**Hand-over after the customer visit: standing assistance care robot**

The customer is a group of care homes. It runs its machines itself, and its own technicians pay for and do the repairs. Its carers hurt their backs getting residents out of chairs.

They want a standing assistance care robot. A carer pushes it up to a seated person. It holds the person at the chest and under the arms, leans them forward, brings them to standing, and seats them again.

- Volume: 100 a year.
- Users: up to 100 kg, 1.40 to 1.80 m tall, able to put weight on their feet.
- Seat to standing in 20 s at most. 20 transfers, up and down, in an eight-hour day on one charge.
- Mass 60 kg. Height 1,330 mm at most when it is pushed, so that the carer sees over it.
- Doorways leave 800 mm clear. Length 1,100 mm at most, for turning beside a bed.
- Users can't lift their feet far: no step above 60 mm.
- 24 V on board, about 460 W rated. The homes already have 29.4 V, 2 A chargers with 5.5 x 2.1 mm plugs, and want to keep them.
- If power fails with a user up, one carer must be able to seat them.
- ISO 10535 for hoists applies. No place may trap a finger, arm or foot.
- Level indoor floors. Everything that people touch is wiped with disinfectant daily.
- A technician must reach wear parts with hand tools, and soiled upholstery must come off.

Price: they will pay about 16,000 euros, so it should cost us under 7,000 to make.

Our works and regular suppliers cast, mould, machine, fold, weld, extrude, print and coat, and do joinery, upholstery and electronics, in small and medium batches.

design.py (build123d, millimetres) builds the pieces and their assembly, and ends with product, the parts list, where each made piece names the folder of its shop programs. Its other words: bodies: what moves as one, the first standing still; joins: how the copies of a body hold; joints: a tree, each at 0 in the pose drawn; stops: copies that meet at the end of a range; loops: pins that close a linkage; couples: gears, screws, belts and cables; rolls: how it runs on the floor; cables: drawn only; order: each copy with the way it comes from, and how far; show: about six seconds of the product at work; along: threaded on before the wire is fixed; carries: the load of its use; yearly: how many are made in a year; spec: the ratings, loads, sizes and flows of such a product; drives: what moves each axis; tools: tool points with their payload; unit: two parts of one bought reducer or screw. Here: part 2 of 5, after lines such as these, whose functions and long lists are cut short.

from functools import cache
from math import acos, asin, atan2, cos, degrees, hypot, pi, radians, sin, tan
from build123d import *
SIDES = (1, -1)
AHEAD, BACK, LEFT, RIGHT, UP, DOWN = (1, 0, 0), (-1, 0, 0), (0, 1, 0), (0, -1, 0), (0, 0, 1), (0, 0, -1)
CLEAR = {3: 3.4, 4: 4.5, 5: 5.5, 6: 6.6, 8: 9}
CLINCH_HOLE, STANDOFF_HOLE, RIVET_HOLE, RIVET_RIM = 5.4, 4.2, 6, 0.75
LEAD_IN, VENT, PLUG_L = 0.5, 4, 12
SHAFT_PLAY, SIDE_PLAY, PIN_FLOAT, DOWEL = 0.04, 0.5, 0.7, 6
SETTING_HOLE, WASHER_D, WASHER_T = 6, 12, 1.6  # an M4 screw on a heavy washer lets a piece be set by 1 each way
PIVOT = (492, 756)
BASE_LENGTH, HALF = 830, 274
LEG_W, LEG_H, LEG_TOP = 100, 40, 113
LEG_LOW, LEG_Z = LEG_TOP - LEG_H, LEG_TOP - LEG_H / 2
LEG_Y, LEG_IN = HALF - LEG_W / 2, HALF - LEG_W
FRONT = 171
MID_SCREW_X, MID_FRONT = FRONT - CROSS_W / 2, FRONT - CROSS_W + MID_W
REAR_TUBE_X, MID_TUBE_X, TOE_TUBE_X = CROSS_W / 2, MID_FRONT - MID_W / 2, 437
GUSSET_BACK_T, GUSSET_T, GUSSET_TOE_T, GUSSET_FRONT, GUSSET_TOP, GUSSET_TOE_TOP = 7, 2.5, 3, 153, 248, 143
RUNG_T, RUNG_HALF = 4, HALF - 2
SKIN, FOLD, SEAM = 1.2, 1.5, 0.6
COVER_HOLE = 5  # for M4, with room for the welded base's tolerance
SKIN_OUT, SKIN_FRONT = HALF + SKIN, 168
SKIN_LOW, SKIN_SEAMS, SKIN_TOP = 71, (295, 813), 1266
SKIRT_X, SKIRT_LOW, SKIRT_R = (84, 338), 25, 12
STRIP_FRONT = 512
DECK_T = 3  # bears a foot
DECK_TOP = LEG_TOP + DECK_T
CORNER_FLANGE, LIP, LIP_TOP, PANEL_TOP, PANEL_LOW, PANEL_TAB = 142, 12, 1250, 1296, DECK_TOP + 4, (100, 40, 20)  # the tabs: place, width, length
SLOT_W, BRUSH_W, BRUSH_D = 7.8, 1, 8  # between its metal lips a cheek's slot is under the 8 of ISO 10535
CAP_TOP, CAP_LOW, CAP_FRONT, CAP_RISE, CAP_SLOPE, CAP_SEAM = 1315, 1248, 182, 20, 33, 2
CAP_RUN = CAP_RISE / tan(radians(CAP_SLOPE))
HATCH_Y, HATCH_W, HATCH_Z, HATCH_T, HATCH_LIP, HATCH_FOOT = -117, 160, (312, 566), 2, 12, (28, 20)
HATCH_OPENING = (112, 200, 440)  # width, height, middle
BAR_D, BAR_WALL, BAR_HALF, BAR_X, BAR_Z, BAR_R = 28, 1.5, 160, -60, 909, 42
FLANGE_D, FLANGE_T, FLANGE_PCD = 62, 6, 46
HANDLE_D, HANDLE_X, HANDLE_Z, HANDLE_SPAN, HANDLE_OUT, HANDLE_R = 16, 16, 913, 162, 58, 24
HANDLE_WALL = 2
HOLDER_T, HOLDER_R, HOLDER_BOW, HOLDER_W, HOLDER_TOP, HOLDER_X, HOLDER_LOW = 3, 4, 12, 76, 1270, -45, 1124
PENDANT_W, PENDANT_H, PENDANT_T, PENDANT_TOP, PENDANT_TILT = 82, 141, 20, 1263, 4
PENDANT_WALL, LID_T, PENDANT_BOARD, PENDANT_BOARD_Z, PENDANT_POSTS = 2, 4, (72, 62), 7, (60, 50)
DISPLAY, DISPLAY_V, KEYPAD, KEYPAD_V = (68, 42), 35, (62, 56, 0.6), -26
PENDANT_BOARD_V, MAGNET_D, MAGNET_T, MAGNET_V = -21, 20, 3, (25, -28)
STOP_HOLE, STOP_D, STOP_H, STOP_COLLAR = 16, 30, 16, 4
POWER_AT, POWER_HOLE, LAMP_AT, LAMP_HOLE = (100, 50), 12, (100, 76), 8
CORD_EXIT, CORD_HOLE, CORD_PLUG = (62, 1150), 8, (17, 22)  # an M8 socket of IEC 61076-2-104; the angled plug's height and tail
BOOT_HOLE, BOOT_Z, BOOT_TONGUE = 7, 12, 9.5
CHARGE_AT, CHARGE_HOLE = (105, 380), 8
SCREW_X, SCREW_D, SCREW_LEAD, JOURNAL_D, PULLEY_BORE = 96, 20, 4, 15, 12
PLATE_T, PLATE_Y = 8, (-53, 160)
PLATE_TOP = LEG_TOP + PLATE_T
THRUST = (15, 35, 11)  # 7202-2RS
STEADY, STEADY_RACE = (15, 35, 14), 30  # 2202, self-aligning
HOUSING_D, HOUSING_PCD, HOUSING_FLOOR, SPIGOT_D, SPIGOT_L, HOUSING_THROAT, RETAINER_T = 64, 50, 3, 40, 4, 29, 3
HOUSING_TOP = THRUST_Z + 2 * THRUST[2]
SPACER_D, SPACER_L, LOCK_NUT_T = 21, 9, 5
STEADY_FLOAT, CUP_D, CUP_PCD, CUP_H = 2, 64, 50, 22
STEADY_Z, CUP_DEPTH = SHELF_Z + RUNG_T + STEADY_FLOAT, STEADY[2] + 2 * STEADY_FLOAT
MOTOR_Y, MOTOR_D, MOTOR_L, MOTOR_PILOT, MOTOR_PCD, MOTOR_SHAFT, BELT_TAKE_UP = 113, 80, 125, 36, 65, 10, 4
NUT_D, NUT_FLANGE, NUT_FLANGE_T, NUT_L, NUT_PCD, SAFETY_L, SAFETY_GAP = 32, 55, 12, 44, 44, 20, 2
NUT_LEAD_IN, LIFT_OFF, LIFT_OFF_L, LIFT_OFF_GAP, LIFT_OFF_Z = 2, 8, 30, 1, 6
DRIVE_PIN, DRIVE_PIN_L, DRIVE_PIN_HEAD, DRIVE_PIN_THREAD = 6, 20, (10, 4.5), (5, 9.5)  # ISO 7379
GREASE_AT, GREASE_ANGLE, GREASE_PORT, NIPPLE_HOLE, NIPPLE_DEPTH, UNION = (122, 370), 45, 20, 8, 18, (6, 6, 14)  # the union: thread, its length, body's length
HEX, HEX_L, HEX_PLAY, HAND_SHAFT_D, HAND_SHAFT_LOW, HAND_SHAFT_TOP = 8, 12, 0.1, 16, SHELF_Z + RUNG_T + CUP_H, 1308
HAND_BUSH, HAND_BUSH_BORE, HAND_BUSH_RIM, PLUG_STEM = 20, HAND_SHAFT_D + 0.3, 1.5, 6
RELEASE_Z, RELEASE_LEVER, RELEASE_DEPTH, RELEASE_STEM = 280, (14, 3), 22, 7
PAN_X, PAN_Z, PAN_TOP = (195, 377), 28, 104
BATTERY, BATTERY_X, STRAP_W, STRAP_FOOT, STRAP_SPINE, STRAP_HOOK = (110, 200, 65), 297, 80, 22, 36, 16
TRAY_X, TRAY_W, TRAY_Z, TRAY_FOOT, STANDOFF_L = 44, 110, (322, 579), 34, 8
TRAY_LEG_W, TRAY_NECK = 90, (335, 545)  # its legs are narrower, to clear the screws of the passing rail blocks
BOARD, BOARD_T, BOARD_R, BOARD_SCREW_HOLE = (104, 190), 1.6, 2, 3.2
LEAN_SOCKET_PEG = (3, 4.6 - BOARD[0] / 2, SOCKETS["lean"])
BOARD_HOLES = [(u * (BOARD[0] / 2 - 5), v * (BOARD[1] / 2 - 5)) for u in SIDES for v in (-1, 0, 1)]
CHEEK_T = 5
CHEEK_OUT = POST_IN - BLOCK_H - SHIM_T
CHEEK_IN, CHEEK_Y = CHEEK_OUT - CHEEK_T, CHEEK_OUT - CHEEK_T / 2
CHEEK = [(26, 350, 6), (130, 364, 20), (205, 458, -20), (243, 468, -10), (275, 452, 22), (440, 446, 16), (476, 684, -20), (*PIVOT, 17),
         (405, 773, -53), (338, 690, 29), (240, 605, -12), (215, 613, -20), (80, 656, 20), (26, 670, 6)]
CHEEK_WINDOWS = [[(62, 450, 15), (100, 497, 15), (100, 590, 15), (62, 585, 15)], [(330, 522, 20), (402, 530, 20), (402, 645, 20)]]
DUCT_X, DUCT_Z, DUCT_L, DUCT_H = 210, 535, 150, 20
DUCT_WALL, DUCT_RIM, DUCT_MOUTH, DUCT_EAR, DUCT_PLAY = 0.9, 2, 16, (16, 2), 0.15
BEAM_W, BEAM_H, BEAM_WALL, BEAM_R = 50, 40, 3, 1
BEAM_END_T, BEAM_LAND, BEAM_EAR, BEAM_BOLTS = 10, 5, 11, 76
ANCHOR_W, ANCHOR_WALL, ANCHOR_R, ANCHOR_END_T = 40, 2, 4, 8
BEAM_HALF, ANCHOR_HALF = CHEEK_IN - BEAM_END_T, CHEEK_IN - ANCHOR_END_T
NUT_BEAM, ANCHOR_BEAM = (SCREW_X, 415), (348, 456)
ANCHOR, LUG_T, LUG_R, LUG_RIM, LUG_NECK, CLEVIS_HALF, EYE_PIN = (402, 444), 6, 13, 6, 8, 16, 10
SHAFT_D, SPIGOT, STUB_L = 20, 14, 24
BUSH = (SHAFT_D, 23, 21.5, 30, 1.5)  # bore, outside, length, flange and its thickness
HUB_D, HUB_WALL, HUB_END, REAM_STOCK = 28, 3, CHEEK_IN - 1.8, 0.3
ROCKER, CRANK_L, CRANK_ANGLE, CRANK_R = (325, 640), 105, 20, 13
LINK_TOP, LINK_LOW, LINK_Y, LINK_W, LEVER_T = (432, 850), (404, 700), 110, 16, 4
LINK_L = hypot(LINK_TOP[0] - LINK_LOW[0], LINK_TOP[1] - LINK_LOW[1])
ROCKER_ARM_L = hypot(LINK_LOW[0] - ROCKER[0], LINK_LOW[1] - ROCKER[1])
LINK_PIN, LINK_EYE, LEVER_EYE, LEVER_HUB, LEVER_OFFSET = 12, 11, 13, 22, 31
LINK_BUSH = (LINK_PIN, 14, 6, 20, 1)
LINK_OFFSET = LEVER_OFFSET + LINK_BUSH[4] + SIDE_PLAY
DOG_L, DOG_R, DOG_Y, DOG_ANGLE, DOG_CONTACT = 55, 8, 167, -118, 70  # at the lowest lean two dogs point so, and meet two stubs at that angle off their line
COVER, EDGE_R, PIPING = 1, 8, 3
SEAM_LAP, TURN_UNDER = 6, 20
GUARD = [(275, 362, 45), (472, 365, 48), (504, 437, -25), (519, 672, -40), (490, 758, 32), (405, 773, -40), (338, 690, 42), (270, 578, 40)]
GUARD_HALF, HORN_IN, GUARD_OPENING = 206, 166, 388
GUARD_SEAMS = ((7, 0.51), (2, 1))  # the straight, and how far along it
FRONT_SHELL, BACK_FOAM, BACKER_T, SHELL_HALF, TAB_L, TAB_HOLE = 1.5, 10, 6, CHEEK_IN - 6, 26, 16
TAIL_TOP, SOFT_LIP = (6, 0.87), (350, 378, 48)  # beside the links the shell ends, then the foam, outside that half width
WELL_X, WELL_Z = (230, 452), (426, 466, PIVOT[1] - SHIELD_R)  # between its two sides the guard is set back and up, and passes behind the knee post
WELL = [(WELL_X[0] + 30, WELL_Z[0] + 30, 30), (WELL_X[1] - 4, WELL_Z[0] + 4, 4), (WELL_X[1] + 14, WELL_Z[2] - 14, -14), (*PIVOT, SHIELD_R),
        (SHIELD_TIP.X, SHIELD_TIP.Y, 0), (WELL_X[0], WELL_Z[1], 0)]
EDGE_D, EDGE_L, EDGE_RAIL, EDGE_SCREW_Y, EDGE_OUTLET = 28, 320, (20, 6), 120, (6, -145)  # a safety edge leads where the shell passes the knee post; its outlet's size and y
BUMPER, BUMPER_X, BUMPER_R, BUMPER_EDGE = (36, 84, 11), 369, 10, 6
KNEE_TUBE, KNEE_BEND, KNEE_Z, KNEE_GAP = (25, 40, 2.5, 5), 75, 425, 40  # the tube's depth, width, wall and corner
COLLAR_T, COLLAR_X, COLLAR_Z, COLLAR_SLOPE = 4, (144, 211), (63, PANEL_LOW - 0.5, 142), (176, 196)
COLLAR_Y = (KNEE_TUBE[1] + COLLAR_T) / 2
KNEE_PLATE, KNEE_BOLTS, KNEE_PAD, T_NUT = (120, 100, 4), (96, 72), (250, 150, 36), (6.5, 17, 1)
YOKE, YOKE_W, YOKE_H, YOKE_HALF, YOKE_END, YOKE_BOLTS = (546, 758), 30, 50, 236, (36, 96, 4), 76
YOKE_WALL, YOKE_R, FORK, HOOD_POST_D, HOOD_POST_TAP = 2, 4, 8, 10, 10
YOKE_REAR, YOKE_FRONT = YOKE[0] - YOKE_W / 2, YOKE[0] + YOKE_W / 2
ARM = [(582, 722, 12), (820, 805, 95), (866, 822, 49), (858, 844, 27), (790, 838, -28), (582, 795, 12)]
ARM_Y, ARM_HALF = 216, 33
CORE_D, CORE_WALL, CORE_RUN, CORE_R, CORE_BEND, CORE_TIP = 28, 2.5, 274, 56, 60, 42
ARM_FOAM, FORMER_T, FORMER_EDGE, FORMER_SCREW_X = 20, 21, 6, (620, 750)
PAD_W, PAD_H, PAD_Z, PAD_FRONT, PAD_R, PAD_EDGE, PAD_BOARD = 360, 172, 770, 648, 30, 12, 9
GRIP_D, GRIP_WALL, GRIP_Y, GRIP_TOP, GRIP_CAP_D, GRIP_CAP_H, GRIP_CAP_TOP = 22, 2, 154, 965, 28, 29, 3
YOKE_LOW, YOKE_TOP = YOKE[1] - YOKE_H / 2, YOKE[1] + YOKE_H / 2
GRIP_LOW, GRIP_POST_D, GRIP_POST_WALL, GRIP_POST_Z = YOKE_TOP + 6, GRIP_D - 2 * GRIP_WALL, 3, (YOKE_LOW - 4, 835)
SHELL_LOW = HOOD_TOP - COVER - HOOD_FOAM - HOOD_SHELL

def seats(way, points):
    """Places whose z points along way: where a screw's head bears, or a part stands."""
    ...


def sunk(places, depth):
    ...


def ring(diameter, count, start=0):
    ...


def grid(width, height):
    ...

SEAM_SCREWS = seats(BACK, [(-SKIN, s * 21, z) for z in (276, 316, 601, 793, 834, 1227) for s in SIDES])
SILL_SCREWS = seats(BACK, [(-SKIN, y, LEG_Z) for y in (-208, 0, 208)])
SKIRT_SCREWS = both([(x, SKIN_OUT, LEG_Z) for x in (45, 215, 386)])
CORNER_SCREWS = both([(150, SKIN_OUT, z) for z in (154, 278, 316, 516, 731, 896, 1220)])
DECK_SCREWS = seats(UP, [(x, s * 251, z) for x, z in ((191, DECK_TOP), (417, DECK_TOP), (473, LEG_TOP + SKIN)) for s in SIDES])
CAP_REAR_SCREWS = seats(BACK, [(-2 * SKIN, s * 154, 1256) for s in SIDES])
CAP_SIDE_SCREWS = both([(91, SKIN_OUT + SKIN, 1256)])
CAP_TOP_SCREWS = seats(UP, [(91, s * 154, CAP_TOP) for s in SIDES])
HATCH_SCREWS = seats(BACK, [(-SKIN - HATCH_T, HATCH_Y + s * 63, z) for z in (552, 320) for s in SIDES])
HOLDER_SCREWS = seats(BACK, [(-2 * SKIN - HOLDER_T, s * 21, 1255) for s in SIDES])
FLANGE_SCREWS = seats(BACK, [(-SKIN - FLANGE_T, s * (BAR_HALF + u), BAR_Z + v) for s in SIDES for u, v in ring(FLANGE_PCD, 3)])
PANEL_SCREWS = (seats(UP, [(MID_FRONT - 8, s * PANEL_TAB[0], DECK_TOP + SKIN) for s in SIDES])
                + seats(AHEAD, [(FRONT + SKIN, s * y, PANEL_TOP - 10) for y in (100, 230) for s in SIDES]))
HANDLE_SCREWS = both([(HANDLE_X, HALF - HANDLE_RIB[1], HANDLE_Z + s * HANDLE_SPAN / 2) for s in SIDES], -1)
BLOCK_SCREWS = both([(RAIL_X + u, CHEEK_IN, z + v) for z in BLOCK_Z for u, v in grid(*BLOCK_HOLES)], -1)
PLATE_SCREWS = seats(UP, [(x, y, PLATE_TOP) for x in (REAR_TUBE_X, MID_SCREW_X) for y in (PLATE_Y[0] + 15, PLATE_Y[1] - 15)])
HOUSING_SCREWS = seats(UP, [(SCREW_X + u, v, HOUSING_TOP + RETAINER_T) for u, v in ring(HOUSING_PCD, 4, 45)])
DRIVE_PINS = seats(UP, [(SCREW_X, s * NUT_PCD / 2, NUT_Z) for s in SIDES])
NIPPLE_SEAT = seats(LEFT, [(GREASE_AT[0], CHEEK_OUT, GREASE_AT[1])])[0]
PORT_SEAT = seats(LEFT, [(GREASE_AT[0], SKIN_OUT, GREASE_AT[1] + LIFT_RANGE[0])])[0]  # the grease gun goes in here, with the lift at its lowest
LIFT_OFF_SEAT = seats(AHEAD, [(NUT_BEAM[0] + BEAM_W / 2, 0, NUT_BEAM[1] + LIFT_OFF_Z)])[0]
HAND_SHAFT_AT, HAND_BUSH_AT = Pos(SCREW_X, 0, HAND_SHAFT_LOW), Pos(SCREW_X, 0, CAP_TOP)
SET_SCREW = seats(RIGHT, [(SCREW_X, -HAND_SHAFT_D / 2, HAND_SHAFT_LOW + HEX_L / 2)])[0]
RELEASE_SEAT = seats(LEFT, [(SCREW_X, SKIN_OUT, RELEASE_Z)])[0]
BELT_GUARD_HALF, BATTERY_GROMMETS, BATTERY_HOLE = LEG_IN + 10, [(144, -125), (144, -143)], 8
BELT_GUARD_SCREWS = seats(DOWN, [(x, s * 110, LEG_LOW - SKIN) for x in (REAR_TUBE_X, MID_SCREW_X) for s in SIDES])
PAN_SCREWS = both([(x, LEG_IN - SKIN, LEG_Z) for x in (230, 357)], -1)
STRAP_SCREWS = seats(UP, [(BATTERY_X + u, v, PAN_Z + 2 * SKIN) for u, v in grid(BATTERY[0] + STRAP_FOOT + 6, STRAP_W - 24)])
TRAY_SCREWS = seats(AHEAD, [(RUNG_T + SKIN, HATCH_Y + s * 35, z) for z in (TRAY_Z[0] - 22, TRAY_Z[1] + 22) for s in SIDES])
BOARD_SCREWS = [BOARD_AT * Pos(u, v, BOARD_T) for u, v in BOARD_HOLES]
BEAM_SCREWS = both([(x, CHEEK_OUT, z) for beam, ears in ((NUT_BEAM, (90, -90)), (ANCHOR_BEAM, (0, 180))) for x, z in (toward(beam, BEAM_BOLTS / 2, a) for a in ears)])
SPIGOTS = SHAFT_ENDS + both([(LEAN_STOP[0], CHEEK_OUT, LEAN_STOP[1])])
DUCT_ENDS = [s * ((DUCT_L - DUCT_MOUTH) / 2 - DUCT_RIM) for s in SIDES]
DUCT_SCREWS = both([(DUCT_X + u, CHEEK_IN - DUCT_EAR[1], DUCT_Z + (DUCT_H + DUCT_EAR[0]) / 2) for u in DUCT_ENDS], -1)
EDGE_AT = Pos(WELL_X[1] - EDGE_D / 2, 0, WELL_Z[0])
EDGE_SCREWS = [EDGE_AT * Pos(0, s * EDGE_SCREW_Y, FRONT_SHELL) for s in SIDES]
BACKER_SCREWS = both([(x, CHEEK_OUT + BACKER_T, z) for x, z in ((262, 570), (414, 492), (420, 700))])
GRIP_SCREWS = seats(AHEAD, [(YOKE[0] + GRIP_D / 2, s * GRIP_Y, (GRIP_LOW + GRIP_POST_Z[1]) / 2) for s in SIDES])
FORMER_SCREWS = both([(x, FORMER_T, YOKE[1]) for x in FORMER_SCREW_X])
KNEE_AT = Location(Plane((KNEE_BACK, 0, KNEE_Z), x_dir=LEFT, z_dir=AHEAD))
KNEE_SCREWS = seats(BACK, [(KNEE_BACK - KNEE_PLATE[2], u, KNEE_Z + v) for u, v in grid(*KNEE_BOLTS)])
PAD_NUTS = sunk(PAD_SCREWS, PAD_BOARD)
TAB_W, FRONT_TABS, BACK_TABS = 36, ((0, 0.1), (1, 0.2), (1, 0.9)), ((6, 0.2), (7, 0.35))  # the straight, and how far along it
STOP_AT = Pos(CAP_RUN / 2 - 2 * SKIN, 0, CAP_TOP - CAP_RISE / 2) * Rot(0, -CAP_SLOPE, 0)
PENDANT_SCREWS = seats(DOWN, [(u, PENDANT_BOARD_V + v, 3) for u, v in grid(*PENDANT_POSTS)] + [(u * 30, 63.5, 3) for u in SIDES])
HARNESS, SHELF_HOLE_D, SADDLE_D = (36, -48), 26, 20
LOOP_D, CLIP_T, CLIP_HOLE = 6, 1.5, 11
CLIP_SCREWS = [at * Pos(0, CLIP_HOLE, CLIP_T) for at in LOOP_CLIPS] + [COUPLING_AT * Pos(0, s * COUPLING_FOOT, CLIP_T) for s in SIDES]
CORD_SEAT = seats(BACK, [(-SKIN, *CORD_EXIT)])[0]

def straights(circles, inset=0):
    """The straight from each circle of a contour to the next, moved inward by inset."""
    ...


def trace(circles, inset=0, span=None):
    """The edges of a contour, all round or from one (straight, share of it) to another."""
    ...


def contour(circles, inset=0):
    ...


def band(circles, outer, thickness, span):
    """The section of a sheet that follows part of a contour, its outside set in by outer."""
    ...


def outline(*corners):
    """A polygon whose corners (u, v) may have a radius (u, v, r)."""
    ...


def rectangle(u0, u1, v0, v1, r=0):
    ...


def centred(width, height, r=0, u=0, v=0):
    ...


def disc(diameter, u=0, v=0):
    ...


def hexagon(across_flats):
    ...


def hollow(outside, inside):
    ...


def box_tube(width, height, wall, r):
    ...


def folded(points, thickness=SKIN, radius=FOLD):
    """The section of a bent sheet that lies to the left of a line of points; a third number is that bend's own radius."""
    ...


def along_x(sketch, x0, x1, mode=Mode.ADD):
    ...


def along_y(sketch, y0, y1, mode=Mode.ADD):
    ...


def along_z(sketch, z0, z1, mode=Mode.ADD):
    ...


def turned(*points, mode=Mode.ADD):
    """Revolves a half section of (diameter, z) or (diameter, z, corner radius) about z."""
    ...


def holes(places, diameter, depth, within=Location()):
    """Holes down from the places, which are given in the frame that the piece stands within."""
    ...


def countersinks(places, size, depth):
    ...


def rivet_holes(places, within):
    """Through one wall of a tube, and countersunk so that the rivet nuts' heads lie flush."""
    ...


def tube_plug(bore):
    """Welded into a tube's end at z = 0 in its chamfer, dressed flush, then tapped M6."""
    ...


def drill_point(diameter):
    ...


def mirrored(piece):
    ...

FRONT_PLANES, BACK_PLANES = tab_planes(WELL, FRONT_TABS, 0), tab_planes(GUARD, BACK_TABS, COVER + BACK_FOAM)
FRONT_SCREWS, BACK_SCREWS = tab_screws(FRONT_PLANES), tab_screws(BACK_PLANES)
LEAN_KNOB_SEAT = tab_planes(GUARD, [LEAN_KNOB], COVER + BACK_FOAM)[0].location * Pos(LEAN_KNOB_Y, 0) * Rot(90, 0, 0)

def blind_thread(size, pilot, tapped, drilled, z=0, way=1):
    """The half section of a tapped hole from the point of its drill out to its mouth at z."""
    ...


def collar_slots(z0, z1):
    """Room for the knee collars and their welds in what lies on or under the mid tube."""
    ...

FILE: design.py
# Covers

def skin(tier, side):
    """One of three tiers: half of the back, and a side."""
    low, high = (SKIN_LOW, *SKIN_SEAMS)[tier] + SEAM / 2, (*SKIN_SEAMS, SKIN_TOP)[tier] - SEAM / 2
    shape = rectangle(-2 * SKIN, SKIN_FRONT, low, high)
    if tier == 0:
        (x0, x1), end = SKIRT_X, TOE_TUBE_X - SEAM / 2
        shape = outline((-2 * SKIN, low), (x0, low, SKIRT_R), (x0, SKIRT_LOW), (x1, SKIRT_LOW), (x1, low, SKIRT_R), (end, low),
                        (end, LEG_TOP), (SKIN_FRONT, LEG_TOP), (SKIN_FRONT, high), (-2 * SKIN, high))
    with BuildPart() as part:
        along_z(folded([(TOE_TUBE_X, SKIN_OUT), (-SKIN, SKIN_OUT), (-SKIN, SEAM / 2)]), 0, CAP_TOP)
        along_y(shape, 0, SKIN_OUT + 1, Mode.INTERSECT)
        if side < 0:
            mirror(about=Plane.XZ, mode=Mode.REPLACE)
        holes(SEAM_SCREWS + SILL_SCREWS + SKIRT_SCREWS + CORNER_SCREWS + CAP_REAR_SCREWS + FLANGE_SCREWS + HATCH_SCREWS[2:], COVER_HOLE, 10)
        holes(CAP_SIDE_SCREWS + HATCH_SCREWS[:2], CLINCH_HOLE, 5)
        holes(HOLDER_SCREWS, CLEAR[3], 10)
        holes(HANDLE_SCREWS, CLEAR[6], 10)
        holes([CORD_SEAT], CORD_HOLE + 0.2, SKIN)
        holes([PORT_SEAT], GREASE_PORT, SKIN)
        holes(seats(LEFT, [(CHARGE_AT[0], SKIN_OUT, CHARGE_AT[1])]), CHARGE_HOLE + 0.2, SKIN)
        holes([RELEASE_SEAT], POWER_HOLE + 0.2, SKIN)
        along_x(centred(*HATCH_OPENING[:2], 6, HATCH_Y, HATCH_OPENING[2]), -SKIN, 0, Mode.SUBTRACT)
    return part.part


def make_left_lower_skin():
    return skin(0, 1)


def make_right_lower_skin():
    return skin(0, -1)


def make_left_middle_skin():
    return skin(1, 1)


def make_right_middle_skin():
    return skin(1, -1)


def make_left_upper_skin():
    return skin(2, 1)


def make_right_upper_skin():
    return skin(2, -1)


def front_corner(side):
    face, slot = FRONT + SKIN, CHEEK_Y + SLOT_W / 2
    with BuildPart() as part:
        along_z(folded([(face - LIP, slot), (face, slot), (face, HALF), (CORNER_FLANGE, HALF)]), LEG_TOP, PANEL_TOP)
        along_x(rectangle(slot - 1, slot + 4, LIP_TOP, PANEL_TOP), face - LIP, face, Mode.SUBTRACT)
        along_y(rectangle(0, GUSSET_FRONT + 9, 0, GUSSET_TOE_TOP + 4, 2), HALF - SKIN, HALF, Mode.SUBTRACT)  # clears the gusset
        holes(CORNER_SCREWS, CLINCH_HOLE, 5)
        holes(PANEL_SCREWS, COVER_HOLE, SKIN)
        if side < 0:
            mirror(about=Plane.XZ, mode=Mode.REPLACE)
    return part.part


def make_left_front_corner():
    return front_corner(1)


def make_right_front_corner():
    return front_corner(-1)


def make_front_panel():
    """Two tabs at its foot are screwed down with the deck's rear edge."""
    face, slot, (y, width, length) = FRONT + SKIN, CHEEK_Y - SLOT_W / 2, PANEL_TAB
    with BuildPart() as part:
        along_z(folded([(face - LIP, -slot), (face, -slot), (face, slot), (face - LIP, slot)]), PANEL_LOW, LIP_TOP)
        along_x(rectangle(4 - slot, slot - 4, PANEL_LOW, PANEL_TOP), FRONT, face)
        for s in SIDES:
            along_y(folded([(FRONT, PANEL_LOW), (FRONT, DECK_TOP), (face + length, DECK_TOP)]), s * y - width / 2, s * y + width / 2)
        holes(PANEL_SCREWS, COVER_HOLE, SKIN)
    return part.part


def make_cap():
    """The top and its bevel fold down into four skirts, with open corners."""
    rear, side, knee = -2 * SKIN, SKIN_OUT + SKIN, CAP_TOP - CAP_RISE
    inner, crest = side - FOLD - SKIN - 0.3, CAP_RUN - 2 * SKIN + 2
    with BuildPart() as part:
        along_x(folded([(side, CAP_LOW), (side, CAP_TOP), (-side, CAP_TOP), (-side, CAP_LOW)]), crest, CAP_FRONT - FOLD - SKIN - 0.3)
        along_y(folded([(CAP_FRONT, CAP_LOW), (CAP_FRONT, CAP_TOP), (rear + CAP_RUN, CAP_TOP), (rear, knee), (rear, CAP_LOW)]), -inner, inner)
        cheek_top = CAP_TOP - FOLD - SKIN - 1
        gable = outline((rear + CAP_SEAM, CAP_LOW), (CAP_FRONT, CAP_LOW), (CAP_FRONT, cheek_top), (crest - 3, cheek_top), (rear + CAP_SEAM, knee - CAP_SEAM))
        for s in SIDES:
            along_y(gable, s * SKIN_OUT, s * side)
        holes(CAP_REAR_SCREWS + CAP_SIDE_SCREWS + CAP_TOP_SCREWS, COVER_HOLE, SKIN)
        holes(HOLDER_SCREWS, CLEAR[3], 6)
        holes([STOP_AT], STOP_HOLE + 0.2, SKIN)
        holes([Pos(*POWER_AT, CAP_TOP)], POWER_HOLE + 0.2, SKIN)
        holes([Pos(*LAMP_AT, CAP_TOP)], LAMP_HOLE + 0.2, SKIN)
        holes([HAND_BUSH_AT], HAND_BUSH + 0.2, SKIN)
    return part.part


def make_hatch():
    (low, high), face = HATCH_Z, -SKIN
    with BuildPart() as part:
        along_y(folded([(face, low), (face, high), (face - HATCH_LIP, high)], HATCH_T, HATCH_T), HATCH_Y - HATCH_W / 2, HATCH_Y + HATCH_W / 2)
        along_x(centred(HATCH_W - 2 * HATCH_FOOT[0], 2 * HATCH_FOOT[1], 1, HATCH_Y, low), face - HATCH_T, face, Mode.SUBTRACT)
        holes(HATCH_SCREWS, CLEAR[4], HATCH_T)
    return part.part


def make_deck():
    """Lies on the legs, the mid tube and the toe tube."""
    half = COLLAR_Y + COLLAR_T / 2 + 4
    with BuildPart() as part:
        along_z(rectangle(FRONT + SKIN + SEAM / 2, TOE_TUBE_X - SEAM / 2, -SKIN_OUT, SKIN_OUT, 1), LEG_TOP, DECK_TOP)
        along_z(rectangle(FRONT - 10, MID_FRONT + KNEE_TUBE[0] + 4, -half, half, 6), LEG_TOP, DECK_TOP, Mode.SUBTRACT)  # for the knee post
        holes(DECK_SCREWS + PANEL_SCREWS[:2], COVER_HOLE, DECK_T + SKIN)
    return part.part


def make_toe_strip():
    top = LEG_TOP + SKIN
    with BuildPart() as part:
        along_x(folded([(SKIN_OUT, LEG_LOW), (SKIN_OUT, top), (-SKIN_OUT, top), (-SKIN_OUT, LEG_LOW)]), TOE_TUBE_X + SEAM / 2, STRIP_FRONT)
        holes(DECK_SCREWS, COVER_HOLE, SKIN)
    return part.part


def staple(section, half, out, radius):
    """Sweeps a section along a U that stands on z = 0, its legs at x = -half and half."""
    path = trace([(half, 0, 0), (half - radius, out - radius, radius), (radius - half, out - radius, radius), (-half, 0, 0)], span=((0, 0), (2, 1)))
    sweep(Pos(half, 0) * section, Plane.XZ * Wire(path))


def make_push_bar():
    with BuildPart() as part:
        staple(hollow(disc(BAR_D), disc(BAR_D - 2 * BAR_WALL)), BAR_HALF, -BAR_X - SKIN, BAR_R)
    return part.part


def make_bar_flange():
    with BuildPart() as part:
        turned((BAR_D + 0.2, 0), (FLANGE_D, 0), (FLANGE_D, FLANGE_T, 2), (BAR_D + 0.2, FLANGE_T))
        countersinks([Pos(u, v, FLANGE_T) for u, v in ring(FLANGE_PCD, 3)], 4, FLANGE_T)
    return part.part


def make_side_handle():
    with BuildPart() as part:
        staple(hollow(disc(HANDLE_D), disc(HANDLE_D - 2 * HANDLE_WALL)), HANDLE_SPAN / 2, HANDLE_OUT, HANDLE_R)
    return part.part


def make_handle_plug():
    return tube_plug(HANDLE_D - 2 * HANDLE_WALL)


def make_pendant_holder():
    face, foot = -2 * SKIN, HOLDER_X - (HOLDER_TOP - HOLDER_LOW) * tan(radians(PENDANT_TILT))
    with BuildPart() as part:
        along_y(folded([(face, CAP_LOW), (face, HOLDER_TOP), (HOLDER_X, HOLDER_TOP, HOLDER_BOW), (foot, HOLDER_LOW)], HOLDER_T, HOLDER_R), -HOLDER_W / 2, HOLDER_W / 2)
        countersinks(HOLDER_SCREWS, 3, HOLDER_T)
        for at in HOLDER_SCREWS:  # ways for the driver
            along_x(centred(8, 30, 3, at.position.Y, at.position.Z + 8), foot, HOLDER_X + HOLDER_BOW + 6, Mode.SUBTRACT)
    return part.part


def make_pendant_case():
    inside = PENDANT_T - PENDANT_WALL
    with BuildPart() as part:
        along_z(centred(PENDANT_W, PENDANT_H, 2), LID_T, PENDANT_T)
        fillet(part.edges().group_by(Axis.Z)[-1], 1)
        along_z(centred(PENDANT_W - 2 * PENDANT_WALL, PENDANT_H - 2 * PENDANT_WALL, 1), LID_T, inside, Mode.SUBTRACT)
        for at in PENDANT_SCREWS:
            along_z(disc(7, at.position.X, at.position.Y), PENDANT_BOARD_Z + BOARD_T, inside)
        holes(PENDANT_SCREWS, 2.3, inside - 3.5)
        along_z(centred(DISPLAY[0] + 0.4, DISPLAY[1] + 0.4, v=DISPLAY_V), inside, PENDANT_T, Mode.SUBTRACT)
        along_z(centred(KEYPAD[0] + 0.6, KEYPAD[1] + 0.6, 3, v=KEYPAD_V), PENDANT_T - KEYPAD[2], PENDANT_T, Mode.SUBTRACT)
        along_z(centred(14, 4, 1, v=KEYPAD_V + 18), inside, PENDANT_T, Mode.SUBTRACT)  # for the keypad's tail
        along_y(contour([(0, z, BOOT_HOLE / 2) for z in (0, BOOT_Z)]), -PENDANT_H / 2, PENDANT_WALL - PENDANT_H / 2, Mode.SUBTRACT)  # the finished cord drops in
    return part.part


def make_pendant_lid():
    with BuildPart() as part:
        along_z(centred(PENDANT_W, PENDANT_H, 2), 0, LID_T)
        for k, at in enumerate(PENDANT_SCREWS):
            along_z(disc(9, at.position.X, at.position.Y), LID_T, PENDANT_BOARD_Z + BOARD_T * (k >= 4))
        along_y(rectangle(0.2 - BOOT_HOLE / 2, BOOT_HOLE / 2 - 0.2, LID_T, BOOT_TONGUE), -PENDANT_H / 2, PENDANT_WALL - PENDANT_H / 2)  # shuts the cord's notch
        along_y(disc(BOOT_HOLE, 0, BOOT_Z), -PENDANT_H / 2, PENDANT_WALL - PENDANT_H / 2, Mode.SUBTRACT)
        holes(PENDANT_SCREWS, 3.2, PENDANT_T)
        holes(sunk(PENDANT_SCREWS, -3), 6, 3)
        holes(seats(DOWN, [(0, v, 0) for v in MAGNET_V]), MAGNET_D + 0.4, MAGNET_T)
    return part.part


def circuit_board(size, pattern):
    with BuildPart() as part:
        along_z(centred(*size, BOARD_R), 0, BOARD_T)
        holes([Pos(u, v, BOARD_T) for u, v in pattern], BOARD_SCREW_HOLE, BOARD_T)
    return part.part


def make_pendant_board():
    return circuit_board(PENDANT_BOARD, grid(*PENDANT_POSTS))


def make_controller_board():
    with BuildPart() as part:
        add(circuit_board(BOARD, BOARD_HOLES))
        along_z(disc(*LEAN_SOCKET_PEG), 0, BOARD_T, Mode.SUBTRACT)
    return part.part


def make_board_tray():
    low, high = TRAY_Z
    with BuildPart() as part:
        along_y(folded([(RUNG_T + SKIN, low - TRAY_FOOT), (RUNG_T + SKIN, low), (TRAY_X, low), (TRAY_X, high), (RUNG_T + SKIN, high), (RUNG_T + SKIN, high + TRAY_FOOT)]),
                HATCH_Y - TRAY_LEG_W / 2, HATCH_Y + TRAY_LEG_W / 2)
        along_x(rectangle(HATCH_Y - TRAY_W / 2, HATCH_Y + TRAY_W / 2, *TRAY_NECK, 3), TRAY_X - SKIN, TRAY_X)
        holes(TRAY_SCREWS, CLEAR[4], SKIN)
        holes(BOARD_SCREWS, STANDOFF_HOLE, BOARD_T + STANDOFF_L)
    return part.part


def make_battery_pan():
    with BuildPart() as part:
        along_x(folded([(-LEG_IN, PAN_TOP), (-LEG_IN, PAN_Z), (LEG_IN, PAN_Z), (LEG_IN, PAN_TOP)]), *PAN_X)
        holes(PAN_SCREWS, COVER_HOLE, SKIN)
        holes(STRAP_SCREWS, CLINCH_HOLE, 2 * SKIN)
    return part.part


def make_battery_strap():
    half, end, high = BATTERY[0] / 2 + SIDE_PLAY, BATTERY[1] / 2 + SIDE_PLAY, BATTERY[2]
    with BuildPart() as part:
        along_y(folded([(-half - STRAP_FOOT, 0), (-half, 0), (-half, high), (half, high), (half, 0), (half + STRAP_FOOT, 0)]), -STRAP_W / 2, STRAP_W / 2)
        along_x(folded([(-end, high - STRAP_HOOK), (-end, high), (end, high), (end, high - STRAP_HOOK)]), -STRAP_SPINE / 2, STRAP_SPINE / 2)
        holes(STRAP_SCREWS, CLEAR[4], SKIN, Pos(BATTERY_X, 0, PAN_Z + SKIN))
    return part.part


def make_belt_guard():
    with BuildPart() as part:
        along_z(rectangle(1, FRONT, -BELT_GUARD_HALF, BELT_GUARD_HALF, 4), LEG_LOW - SKIN, LEG_LOW)
        for x, y in BATTERY_GROMMETS:  # slotted, so that it comes off the battery's leads
            holes([Pos(x, y, LEG_LOW)], BATTERY_HOLE, SKIN)
            along_z(rectangle(x, FRONT, y - 3, y + 3), LEG_LOW - SKIN, LEG_LOW, Mode.SUBTRACT)
        collar_slots(LEG_LOW - SKIN, LEG_LOW)
        holes(BELT_GUARD_SCREWS, COVER_HOLE, SKIN)
    return part.part


# Lift drive

def make_drive_plate():
    with BuildPart() as part:
        along_z(rectangle(1, FRONT - 1, *PLATE_Y, 5), LEG_TOP, PLATE_TOP)
        with BuildSketch(Plane.XY.offset(LEG_TOP)):  # the motor slides to tension the belt
            with Locations((SCREW_X, MOTOR_Y)):
                SlotCenterToCenter(BELT_TAKE_UP, MOTOR_PILOT + 0.5, rotation=90)
                with Locations(*ring(MOTOR_PCD, 4)):
                    SlotCenterToCenter(BELT_TAKE_UP, 6, rotation=90)
        extrude(amount=PLATE_T, mode=Mode.SUBTRACT)
        holes([Pos(SCREW_X, 0, PLATE_TOP)], SPIGOT_D + 0.2, PLATE_T)
        holes(PLATE_SCREWS, SETTING_HOLE, PLATE_T)
        along_z(rectangle(26, 48, -33, 140, 6), LEG_TOP, PLATE_TOP, Mode.SUBTRACT)
        collar_slots(LEG_TOP, PLATE_TOP)
        holes(HOUSING_SCREWS, 5, HOUSING_TOP + RETAINER_T - LEG_TOP)
    return part.part


def make_thrust_housing():
    top, c = HOUSING_TOP - PLATE_TOP, LEAD_IN
    with BuildPart() as part:
        turned((HOUSING_THROAT, -SPIGOT_L), (SPIGOT_D - 2 * c, -SPIGOT_L), (SPIGOT_D, c - SPIGOT_L), (SPIGOT_D, 0), (HOUSING_D, 0), (HOUSING_D, top - c), (HOUSING_D - 2 * c, top),
               (THRUST[1] + 2 * c, top), (THRUST[1], top - c), (THRUST[1], HOUSING_FLOOR), (HOUSING_THROAT, HOUSING_FLOOR))
        holes([Pos(u, v, top) for u, v in ring(HOUSING_PCD, 4, 45)], CLEAR[5], top)
    return part.part


def make_bearing_retainer():
    with BuildPart() as part:
        along_z(hollow(disc(HOUSING_D), disc(HOUSING_THROAT)), 0, RETAINER_T)
        holes([Pos(u, v, RETAINER_T) for u, v in ring(HOUSING_PCD, 4, 45)], CLEAR[5], RETAINER_T)
    return part.part


def make_bearing_spacer():
    """Brings the lock nut out below the housing, where its socket reaches it."""
    with BuildPart() as part:
        turned((JOURNAL_D + 0.1, 0), (SPACER_D, 0), (SPACER_D, SPACER_L), (JOURNAL_D + 0.1, SPACER_L))
    return part.part


def make_steady_cup():
    c = LEAD_IN
    with BuildPart() as part:
        turned((STEADY[1] + 2 * c, 0), (CUP_D, 0), (CUP_D, CUP_H - c), (CUP_D - 2 * c, CUP_H), (SHELF_HOLE_D, CUP_H), (SHELF_HOLE_D, CUP_DEPTH), (STEADY[1], CUP_DEPTH), (STEADY[1], c))
        holes([Pos(u, v, CUP_H) for u, v in ring(CUP_PCD, 3)], SETTING_HOLE, CUP_H)
    return part.part


def make_hand_shaft():
    """One hexagon socket sits on the lead screw, the other takes the crank."""
    length, c = HAND_SHAFT_TOP - HAND_SHAFT_LOW, LEAD_IN
    with BuildPart() as part:
        turned((HEX, 0), (HAND_SHAFT_D, 0), (HAND_SHAFT_D, length - 2 * c), (HAND_SHAFT_D - 4 * c, length), (HEX, length))
        for z in (0, length - HEX_L):
            along_z(hexagon(HEX + HEX_PLAY), z, z + HEX_L, Mode.SUBTRACT)
        holes([SET_SCREW], 4, HAND_SHAFT_D / 2, HAND_SHAFT_AT)
    return part.part

# Carriage

def make_cheek():
    at = Pos(0, CHEEK_Y, 0)
    with BuildPart() as part:
        along_y(contour(CHEEK), -CHEEK_T / 2, CHEEK_T / 2)
        for window in CHEEK_WINDOWS:
            along_y(contour(window), -CHEEK_T / 2, CHEEK_T / 2, Mode.SUBTRACT)
        along_y(centred(DUCT_L, DUCT_H, DUCT_RIM, DUCT_X, DUCT_Z), -CHEEK_T / 2, CHEEK_T / 2, Mode.SUBTRACT)
        holes(DUCT_SCREWS, 4, DUCT_EAR[1] + CHEEK_T, at)
        holes([NIPPLE_SEAT], NIPPLE_HOLE + 0.2, CHEEK_T, at)
        holes(BLOCK_SCREWS, CLEAR[5], CHEEK_T, at)
        holes(BEAM_SCREWS, CLEAR[8], CHEEK_T, at)
        holes(SPIGOTS, SPIGOT, CHEEK_T, at)
        holes(FRONT_SCREWS + BACK_SCREWS, CLEAR[4], CHEEK_T, at)
        holes(BACKER_SCREWS, 4, BACKER_T + CHEEK_T, at)
    return part.part


def make_cable_duct():
    """Lies flush in a cheek and takes a flat lead from inside the column to inside the guard. The lead is laid in from below, and leaves by two mouths on the inner side."""
    half, roof, (ear, ear_t) = CHEEK_T / 2, DUCT_H / 2 - DUCT_RIM, DUCT_EAR
    with BuildPart() as part:
        along_y(centred(DUCT_L - 2 * DUCT_PLAY, DUCT_H - 2 * DUCT_PLAY, DUCT_RIM), -half, half)
        along_y(rectangle(DUCT_RIM - DUCT_L / 2, DUCT_L / 2 - DUCT_RIM, -DUCT_H, roof), DUCT_WALL - half, half - DUCT_WALL, Mode.SUBTRACT)
        for u in DUCT_ENDS:
            along_y(rectangle(u - DUCT_MOUTH / 2, u + DUCT_MOUTH / 2, -DUCT_H, roof), -half, 0, Mode.SUBTRACT)
            along_y(outline((u - ear / 2, roof), (u + ear / 2, roof), (u + ear / 2, DUCT_H / 2 + ear, 4), (u - ear / 2, DUCT_H / 2 + ear, 4)), -half - ear_t, -half)
        holes(DUCT_SCREWS[:2], CLEAR[4], ear_t, Pos(DUCT_X, CHEEK_Y, DUCT_Z))
    return part.part


def make_anchor_beam():
    with BuildPart() as part:
        along_y(box_tube(ANCHOR_W, ANCHOR_W, ANCHOR_WALL, ANCHOR_R), -ANCHOR_HALF, ANCHOR_HALF)
    return part.part


def make_nut_beam():
    """It rests on the nut's flange, and on an obstacle lifts off it and stops the drive. Two headed pins keep the nut from turning, and from leaving the beam."""
    at = Pos(NUT_BEAM[0], 0, NUT_BEAM[1])
    with BuildPart() as part:
        along_y(box_tube(BEAM_W, BEAM_H, BEAM_WALL, BEAM_R), -BEAM_HALF, BEAM_HALF)
        holes(seats(DOWN, [(0, 0, -BEAM_H / 2)]), NUT_D + 1, BEAM_WALL)
        holes(seats(UP, [(0, 0, BEAM_H / 2)]), SCREW_D + 6, BEAM_WALL)
        holes(sunk(DRIVE_PINS, -BEAM_WALL), DRIVE_PIN + 1, BEAM_WALL, at)
        holes(sunk(DRIVE_PINS, -BEAM_H), DRIVE_PIN_HEAD[0] + 1, BEAM_WALL, at)  # lets the pins in
        holes([LIFT_OFF_SEAT], LIFT_OFF, BEAM_WALL, at)
        holes(CLIP_SCREWS[1:], 3, CLIP_T + BEAM_WALL, at)
    return part.part


def make_beam_end():
    u, v, half = BEAM_W / 2, BEAM_H / 2, BEAM_END_T / 2
    with BuildPart() as part:
        along_y(contour([(s * x, s * z, r) for s in SIDES for x, z, r in ((u, -v, BEAM_LAND), (u, v, BEAM_LAND), (0, BEAM_BOLTS / 2, BEAM_EAR))]), -half, half)
        along_y(centred(BEAM_W - 14, BEAM_H - 14, 6), -half, half, Mode.SUBTRACT)  # vents the beam for welding
        holes(seats(LEFT, [(0, half, s * BEAM_BOLTS / 2) for s in SIDES]), 8, BEAM_END_T)
    return part.part


def make_anchor_end():
    u, land, half = ANCHOR_W / 2 - ANCHOR_R, ANCHOR_R + BEAM_LAND, ANCHOR_END_T / 2
    with BuildPart() as part:
        along_y(contour([(s * x, s * z, r) for s in SIDES for x, z, r in ((u, -u, land), (BEAM_BOLTS / 2, 0, BEAM_EAR), (u, u, land))]), -half, half)
        along_y(centred(ANCHOR_W - 10, ANCHOR_W - 10, 6), -half, half, Mode.SUBTRACT)  # vents the beam for welding
        holes(seats(LEFT, [(s * BEAM_BOLTS / 2, half, 0) for s in SIDES]), 8, ANCHOR_END_T)
    return part.part


def make_anchor_lug():
    """Closes round the beam, so that it holds by its shape if its weld should crack."""
    (x, z), u, r = (ANCHOR_BEAM[0] - ANCHOR[0], ANCHOR_BEAM[1] - ANCHOR[1]), ANCHOR_W / 2 - ANCHOR_R, ANCHOR_R + LUG_RIM
    throat = (x + ANCHOR_W / 2 + LUG_NECK + LUG_RIM, LUG_R + LUG_RIM + 1, -LUG_RIM)  # clears the actuator's gear case
    with BuildPart() as part:
        along_y(contour([(x - u, z - u, r), (x + u, z - u, r), (0, 0, LUG_R), throat, (x + u, z + u, ANCHOR_R + LUG_NECK), (x - u, z + u, r)]), -LUG_T / 2, LUG_T / 2)
        along_y(centred(ANCHOR_W + 0.4, ANCHOR_W + 0.4, ANCHOR_R, x, z), -LUG_T, LUG_T, Mode.SUBTRACT)
        along_y(disc(EYE_PIN), -LUG_T, LUG_T, Mode.SUBTRACT)
    return part.part


def spigot_end(z, way):
    """The half section of a shaft's end from its shoulder at z: a spigot for the cheek, tapped M6."""
    c, end, d = LEAD_IN, z + way * (CHEEK_T - 0.5), SHAFT_D - SHAFT_PLAY
    fit, thread, drilled = SPIGOT - SHAFT_PLAY, end - way * 16, end - way * 20
    return [(d, z - way * c), (d - 2 * c, z), (fit, z), (fit, end - way * c), (fit - 2 * c, end), (6, end), (6, thread), (5, thread), (5, drilled), (0, drilled - way * drill_point(5))]


def make_pivot_shaft():
    with BuildPart() as part:
        turned(*spigot_end(-CHEEK_IN, -1)[::-1], *spigot_end(CHEEK_IN, 1))
    return part.part


def make_rocker_stub():
    with BuildPart() as part:
        turned((0, -STUB_L), (SHAFT_D - 2, -STUB_L), (SHAFT_D - SHAFT_PLAY, 1 - STUB_L), *spigot_end(0, 1))
    return part.part


def bush_seat(z, way):
    """The half section of a tube's end at z, drilled and reamed for a flanged bush once it is welded."""
    c, bore, drilled = LEAD_IN, HUB_D - 2 * HUB_WALL, BUSH[1] - REAM_STOCK
    floor = z - way * BUSH[2]
    return [(HUB_D, z), (BUSH[1] + 2 * c, z), (BUSH[1], z - way * c), (BUSH[1], floor), (drilled, floor), (bore, floor - way * drill_point(drilled - bore))]


def make_rocker_tube():
    with BuildPart() as part:
        turned(*bush_seat(-HUB_END, -1)[::-1], *bush_seat(HUB_END, 1))
    return part.part


def make_pivot_hub():
    """Both hubs are reamed through in line on the welded chest frame."""
    inner = LINK_Y - LEVER_OFFSET - 5 - HUB_END
    with BuildPart() as part:
        turned((BUSH[1], inner), (HUB_D, inner), *bush_seat(0, 1)[:3])
    return part.part


def rocker_lever(length, eye_radius, bore=0):
    with BuildPart() as part:
        along_y(contour([(0, 0, LEVER_HUB), (0, length, eye_radius)]), -LEVER_T / 2, LEVER_T / 2)
        along_y(disc(HUB_D + 0.2), -LEVER_T, LEVER_T, Mode.SUBTRACT)
        if bore:
            along_y(disc(bore, 0, length), -LEVER_T, LEVER_T, Mode.SUBTRACT)
    return part.part


def make_rocker_arm():
    return rocker_lever(ROCKER_ARM_L, LEVER_EYE, LINK_BUSH[1])


def make_rocker_crank():
    return rocker_lever(CRANK_L, CRANK_R, EYE_PIN)


def make_rocker_dog():
    """Ends the lean on a stub in the cheek, just past the actuator's end switch, whatever becomes of the actuator."""
    return rocker_lever(DOG_L, DOG_R)


def make_link():
    waist, neck = LINK_W / 2, 2 * LINK_EYE
    with BuildPart() as part:
        along_y(contour([(0, 0, LINK_EYE), (waist + neck, neck, -neck), (waist + neck, LINK_L - neck, -neck),
                         (0, LINK_L, LINK_EYE), (-waist - neck, LINK_L - neck, -neck), (-waist - neck, neck, -neck)]), -LEVER_T / 2, LEVER_T / 2)
        holes(seats(LEFT, [(0, LEVER_T / 2, z) for z in (0, LINK_L)]), LINK_PIN, LEVER_T)
    return part.part


def clevis_pin(size, grip, groove, clip):
    """A headed pin from z = 0 to -grip, grooved for a DIN 6799 clip."""
    d, c, near = size - SHAFT_PLAY, LEAD_IN, -grip - PIN_FLOAT
    far = near - clip - 0.05
    with BuildPart() as part:
        turned((0, far - 3), (d - 2 * c, far - 3), (d, far - 3 + c), (d, far), (groove, far), (groove, near), (d, near), (d, 0), (size + 4, 0), (size + 4, 3), (0, 3))
    return part.part


def make_link_pin():
    return clevis_pin(LINK_PIN, 2 * (LINK_OFFSET + LEVER_T), 10, 1.2)


def make_eye_pin():
    return clevis_pin(EYE_PIN, 2 * CLEVIS_HALF, 8, 1)


# Upholstery: a board or shell, foam, and a cover of side panels and a band; the band laps each panel's seam allowance, and the seam is piped

def side_foam(circles, y0, y1):
    with BuildPart() as part:
        along_y(contour(circles, 2 * COVER), y0, y1 - COVER)
        fillet(part.edges().group_by(Axis.Y)[-1], EDGE_R)
    return part.part


def side_cover(circles, y, side):
    rim = band_half(y) - SEAM_LAP
    with BuildPart() as part:
        along_y(contour(circles, COVER), rim, y)
        fillet(part.edges().group_by(Axis.Y)[-1], EDGE_R + COVER)
        add(side_foam(circles, rim - COVER, y), mode=Mode.SUBTRACT)
        if side < 0:
            mirror(about=Plane.XZ, mode=Mode.REPLACE)
    return part.part


def band_half(half):
    return half - EDGE_R - 2 * COVER


def piping(circles):
    path = Plane.XZ * Wire(trace(circles, COVER - PIPING / 2))
    with BuildPart() as part:
        sweep(Plane(path @ 0, z_dir=path % 0) * disc(PIPING), path)
    return part.part


# Guard

GUARD_BAND_W = band_half(GUARD_HALF) - CHEEK_OUT + COVER


def guard_shell(path, inset, thickness, span, planes, screws):
    with BuildPart() as part:
        along_y(band(path, inset, thickness, span), -SHELL_HALF, SHELL_HALF)
        tabs = folded([(-CHEEK_IN, TAB_L), (-CHEEK_IN, 0), (CHEEK_IN, 0), (CHEEK_IN, TAB_L)], thickness)
        for plane in planes:
            extrude(plane * tabs, TAB_W / 2, both=True)
        holes(screws, CLINCH_HOLE, CHEEK_T + thickness)
    return part.part


def make_front_shell():
    """Closes the guard's floor and front between the cheeks, up into the chest support."""
    with BuildPart() as part:
        add(guard_shell(WELL, 0, FRONT_SHELL, ((5, 0), (3, 1)), FRONT_PLANES, FRONT_SCREWS))
        holes(EDGE_SCREWS, CLEAR[4], FRONT_SHELL)
        holes([EDGE_AT * Pos(0, EDGE_OUTLET[1], FRONT_SHELL)], EDGE_OUTLET[0] + 1, FRONT_SHELL)
    return part.part


def make_back_shell():
    with BuildPart() as part:
        add(guard_shell(GUARD, COVER + BACK_FOAM, SKIN, ((5, 0.28), GUARD_SEAMS[0]), BACK_PLANES, BACK_SCREWS))
        for s in SIDES:
            along_z(rectangle(SOFT_LIP[0], BASE_LENGTH, *sorted((s * SOFT_LIP[2], s * HALF)), 10), 0, CAP_TOP, Mode.SUBTRACT)
        holes([LEAN_KNOB_SEAT], POWER_HOLE + 0.2, SKIN)
    return part.part


def make_guard_band():
    """Runs under one side of the guard and up its front edge."""
    with BuildPart() as part:
        along_y(band(GUARD, 0, COVER, GUARD_SEAMS), 0, GUARD_BAND_W)
    return part.part


def make_guard_lining():
    """Faces a side board where it stands out beyond the cheek."""
    seam = straights(GUARD)[GUARD_SEAMS[0][0]][1].Y
    with BuildPart() as part:
        along_y(contour(GUARD, COVER), 0, COVER)
        along_y(contour(CHEEK, -COVER), 0, COVER, Mode.SUBTRACT)
        along_y(outline((0, seam), (WELL_X[1], seam), (WELL_X[1], WELL_Z[2]), (BASE_LENGTH, WELL_Z[2]), (BASE_LENGTH, CAP_TOP), (0, CAP_TOP)), 0, COVER, Mode.SUBTRACT)
    return part.part


def back_wrap(outer, thickness, half, slot_out, knob_hole):
    """Over the guard's back and top, slit for the cheeks; two tongues go on round the horns."""
    with BuildPart() as part:
        along_y(band(GUARD, outer, thickness, GUARD_SEAMS[::-1]), -half, half)
        along_y(rectangle(GUARD_OPENING, BASE_LENGTH, 0, CAP_TOP), -HORN_IN, HORN_IN, Mode.SUBTRACT)
        for s in SIDES:
            along_y(rectangle(SOFT_LIP[1], BASE_LENGTH, 0, CAP_TOP), s * SOFT_LIP[2], s * HORN_IN, Mode.SUBTRACT)
            along_y(band(GUARD, -COVER, 2 * BACK_FOAM, (TAIL_TOP, (7, 1))), s * (CHEEK_IN - 1), s * slot_out, Mode.SUBTRACT)
        holes(sunk([LEAN_KNOB_SEAT], -COVER - BACK_FOAM), knob_hole, COVER + BACK_FOAM)
    return part.part


def make_back_foam():
    return back_wrap(COVER, BACK_FOAM, CHEEK_OUT, CHEEK_OUT, POWER_HOLE + 5)


def make_back_cover():
    return back_wrap(0, COVER, band_half(GUARD_HALF), CHEEK_OUT + 1, RELEASE_STEM + 2)


def make_left_guard_board():
    with BuildPart() as part:
        along_y(contour(GUARD, COVER), CHEEK_OUT, CHEEK_OUT + BACKER_T)
        for places, diameter in ((SPIGOTS, 20), (BEAM_SCREWS, 16), (FRONT_SCREWS + BACK_SCREWS, 10)):
            holes(sunk(places, -BACKER_T), diameter, BACKER_T)
        countersinks(BACKER_SCREWS, 4, BACKER_T)
    return part.part


def make_right_guard_board():
    return mirrored(make_left_guard_board())


def make_left_guard_foam():
    return side_foam(GUARD, CHEEK_OUT + BACKER_T, GUARD_HALF)


def make_right_guard_foam():
    return mirrored(make_left_guard_foam())


def make_left_guard_cover():
    return side_cover(GUARD, GUARD_HALF, 1)


def make_right_guard_cover():
    return side_cover(GUARD, GUARD_HALF, -1)


def cushion(width, height, r, low, high, edge):
    with BuildPart() as part:
        along_z(centred(width, height, r), low, high)
        fillet(part.edges().group_by(Axis.Z)[-1], edge)
    return part.part


def cushion_cover(width, height, r, low, high, edge):
    with BuildPart() as part:
        add(cushion(width, height, r, low, high, edge + COVER))
        add(cushion(width - 2 * COVER, height - 2 * COVER, r - COVER, low - COVER, high - COVER, edge), mode=Mode.SUBTRACT)
    return part.part


def pad_board(width, height):
    along_z(centred(width - 2 * COVER, height - 2 * COVER, PAD_R - COVER), 0, PAD_BOARD)


def pad_seam(depth):
    return depth - PAD_EDGE - 2 * COVER


def pad_foam(width, height, depth, low=PAD_BOARD):
    return cushion(width - 4 * COVER, height - 4 * COVER, PAD_R - 2 * COVER, low, depth - COVER, PAD_EDGE)


def pad_face(width, height, depth):
    return cushion_cover(width - 2 * COVER, height - 2 * COVER, PAD_R - COVER, pad_seam(depth) - SEAM_LAP, depth, PAD_EDGE)


def pad_band(width, height, depth):
    """Goes round a pad and laps its own end; two flaps turn under the board."""
    (u, v), r, lap = (width / 2 - PAD_R, height / 2 - PAD_R), PAD_R, 1.1 * COVER
    path = [(u + r, 0, 0), (u, v, r), (-u, v, r), (-u, -v, r), (u + lap, -v, r), (u + r + lap, SEAM_LAP, 0)]
    flap = folded([(v + r - TURN_UNDER, -2 * COVER), (v + r, -2 * COVER), (v + r, COVER)], COVER, COVER)
    with BuildPart() as part:
        along_z(band(path, 0, COVER, ((0, 0), (4, 1))), COVER, pad_seam(depth))
        for section in (flap, flap.mirror(Plane.YZ)):
            along_x(section, 15 - u, u - 15)
    return part.part


def make_bumper_foam():
    return cushion(BUMPER[0] - 2 * COVER, BUMPER[1] - 2 * COVER, BUMPER_R - COVER, 0, BUMPER[2] - COVER, BUMPER_EDGE)


def make_bumper_cover():
    return cushion_cover(*BUMPER[:2], BUMPER_R, 0, BUMPER[2], BUMPER_EDGE)


# Knee pad

def make_knee_board():
    with BuildPart() as part:
        pad_board(*KNEE_PAD[:2])
        holes(KNEE_SCREWS, T_NUT[0], KNEE_PLATE[2] + PAD_BOARD, KNEE_AT)
    return part.part


def make_knee_foam():
    return pad_foam(*KNEE_PAD)


def make_knee_cover():
    return pad_face(*KNEE_PAD)


def make_knee_band():
    return pad_band(*KNEE_PAD)


# Chest support

def make_yoke():
    at = Pos(YOKE[0], 0, YOKE[1])
    with BuildPart() as part:
        along_y(box_tube(YOKE_W, YOKE_H, YOKE_WALL, YOKE_R), -YOKE_HALF, YOKE_HALF)
        holes(seats(AHEAD, [(YOKE_W / 2, s * ARM_Y, 0) for s in SIDES]), CORE_D + 0.2, YOKE_W)
        holes(seats(UP, [(0, s * GRIP_Y, YOKE_H / 2) for s in SIDES]), GRIP_POST_D + 0.2, YOKE_H)
        rivet_holes(PAD_NUTS, at)
    return part.part


def make_yoke_end():
    width, height, thickness = YOKE_END
    with BuildPart() as part:
        along_y(centred(width, height, 5), -thickness / 2, thickness / 2)
        holes(seats(LEFT, [(0, thickness / 2, s * YOKE_BOLTS / 2) for s in SIDES]), 4, thickness)
    return part.part


def make_chest_lever():
    """From the link's pin round the hub to a fork on the yoke, with a prong that carries the hood; its origin is the pivot."""
    eye, (x, z) = (LINK_TOP[0] - PIVOT[0], LINK_TOP[1] - PIVOT[1]), (YOKE[0] - PIVOT[0], YOKE[1] - PIVOT[1])
    r, front, low, top = 3, YOKE_REAR + FORK - PIVOT[0], z - YOKE_H / 2 - FORK, SHELL_LOW - PIVOT[1]
    with BuildPart() as part:
        along_y(contour([(0, 0, LEVER_HUB), (front - r, low + r, r), (front - r, top - r, r), (25 + r, top - r, r), (11, 49, -14), (*eye, LEVER_EYE)]), -LEVER_T / 2, LEVER_T / 2)
        along_y(centred(YOKE_W, YOKE_H + 0.4, 2, x, z), -LEVER_T, LEVER_T, Mode.SUBTRACT)
        along_y(disc(HUB_D + 0.2), -LEVER_T, LEVER_T, Mode.SUBTRACT)
        along_y(disc(LINK_BUSH[1], *eye), -LEVER_T, LEVER_T, Mode.SUBTRACT)
    return part.part


def make_grip_post():
    """Goes through the yoke and is welded all round to both walls, so the section stays closed; the grip slips over it."""
    (low, top), bore, fit, c = GRIP_POST_Z, GRIP_POST_D - 2 * GRIP_POST_WALL, GRIP_POST_D - 0.3, LEAD_IN
    with BuildPart() as part:
        turned((bore, low), (GRIP_POST_D, low), (GRIP_POST_D, GRIP_LOW - 2), (fit, GRIP_LOW - 1), (fit, top - c), (fit - 2 * c, top), (bore, top))
        holes(GRIP_SCREWS, 5, GRIP_D / 2, Pos(YOKE[0], GRIP_Y, 0))
    return part.part


def make_hood_post():
    top = SHELL_LOW - YOKE_TOP
    with BuildPart() as part:
        turned((0, 0), (HOOD_POST_D, 0), (HOOD_POST_D, top), *blind_thread(3, 2.5, HOOD_POST_TAP, HOOD_POST_TAP + 3, top, -1)[::-1])
    return part.part


def core_path():
    """The arm tube's centre line as a contour, from the yoke's back."""
    a = radians(CORE_BEND)
    tip = (CORE_RUN + CORE_R * sin(a) + CORE_TIP * cos(a), CORE_R * (1 - cos(a)) + CORE_TIP * sin(a))
    return [(0, 0, 0), (CORE_RUN, CORE_R, CORE_R), (*tip, 0)]


def make_arm_tube():
    with BuildPart() as part:
        sweep(Plane.YZ * hollow(disc(CORE_D), disc(CORE_D - 2 * CORE_WALL)), Plane.XZ * Wire(trace(core_path(), span=((0, 0), (1, 1)))))
        holes(FORMER_SCREWS, 4, FORMER_T, Pos(YOKE_REAR, 0, YOKE[1]))
    return part.part


def arm_channel():
    """The room for the tube in an arm's former."""
    (root, knee, tip), r = core_path(), CORE_D / 2
    return Pos(YOKE_REAR, YOKE[1]) * contour([(*root[:2], r), (*knee[:2], CORE_R + r), (*tip[:2], r), (*knee[:2], r - CORE_R)])


def former_outline(rear):
    """The arm's outline less its foam, from that x on."""
    inset, r = ARM_FOAM + COVER, 8
    return contour([(rear + r, ARM[0][1] - ARM[0][2] + inset + r, r), *[(x, z, radius - inset) for x, z, radius in ARM[1:-1]], (rear + r, ARM[-1][1] + ARM[-1][2] - inset - r, r)])


ARM_REAR = ARM[0][0] - ARM[0][2] + 2 * COVER


def make_left_arm_former():
    """Half of the firm paddle that spreads the armpit's load; the two halves are screwed to the tube."""
    with BuildPart() as part:
        along_y(former_outline(ARM_REAR), 0, FORMER_T)
        fillet(part.edges().group_by(Axis.Y)[-1], FORMER_EDGE)
        along_y(arm_channel(), 0, CORE_D / 2, Mode.SUBTRACT)
        countersinks(FORMER_SCREWS[:2], 4, FORMER_T)
    return part.part


def make_right_arm_former():
    return mirrored(make_left_arm_former())


def arm_pocket():
    """The former's room in the foam, open to the rear."""
    return former_outline(ARM_REAR - 10)
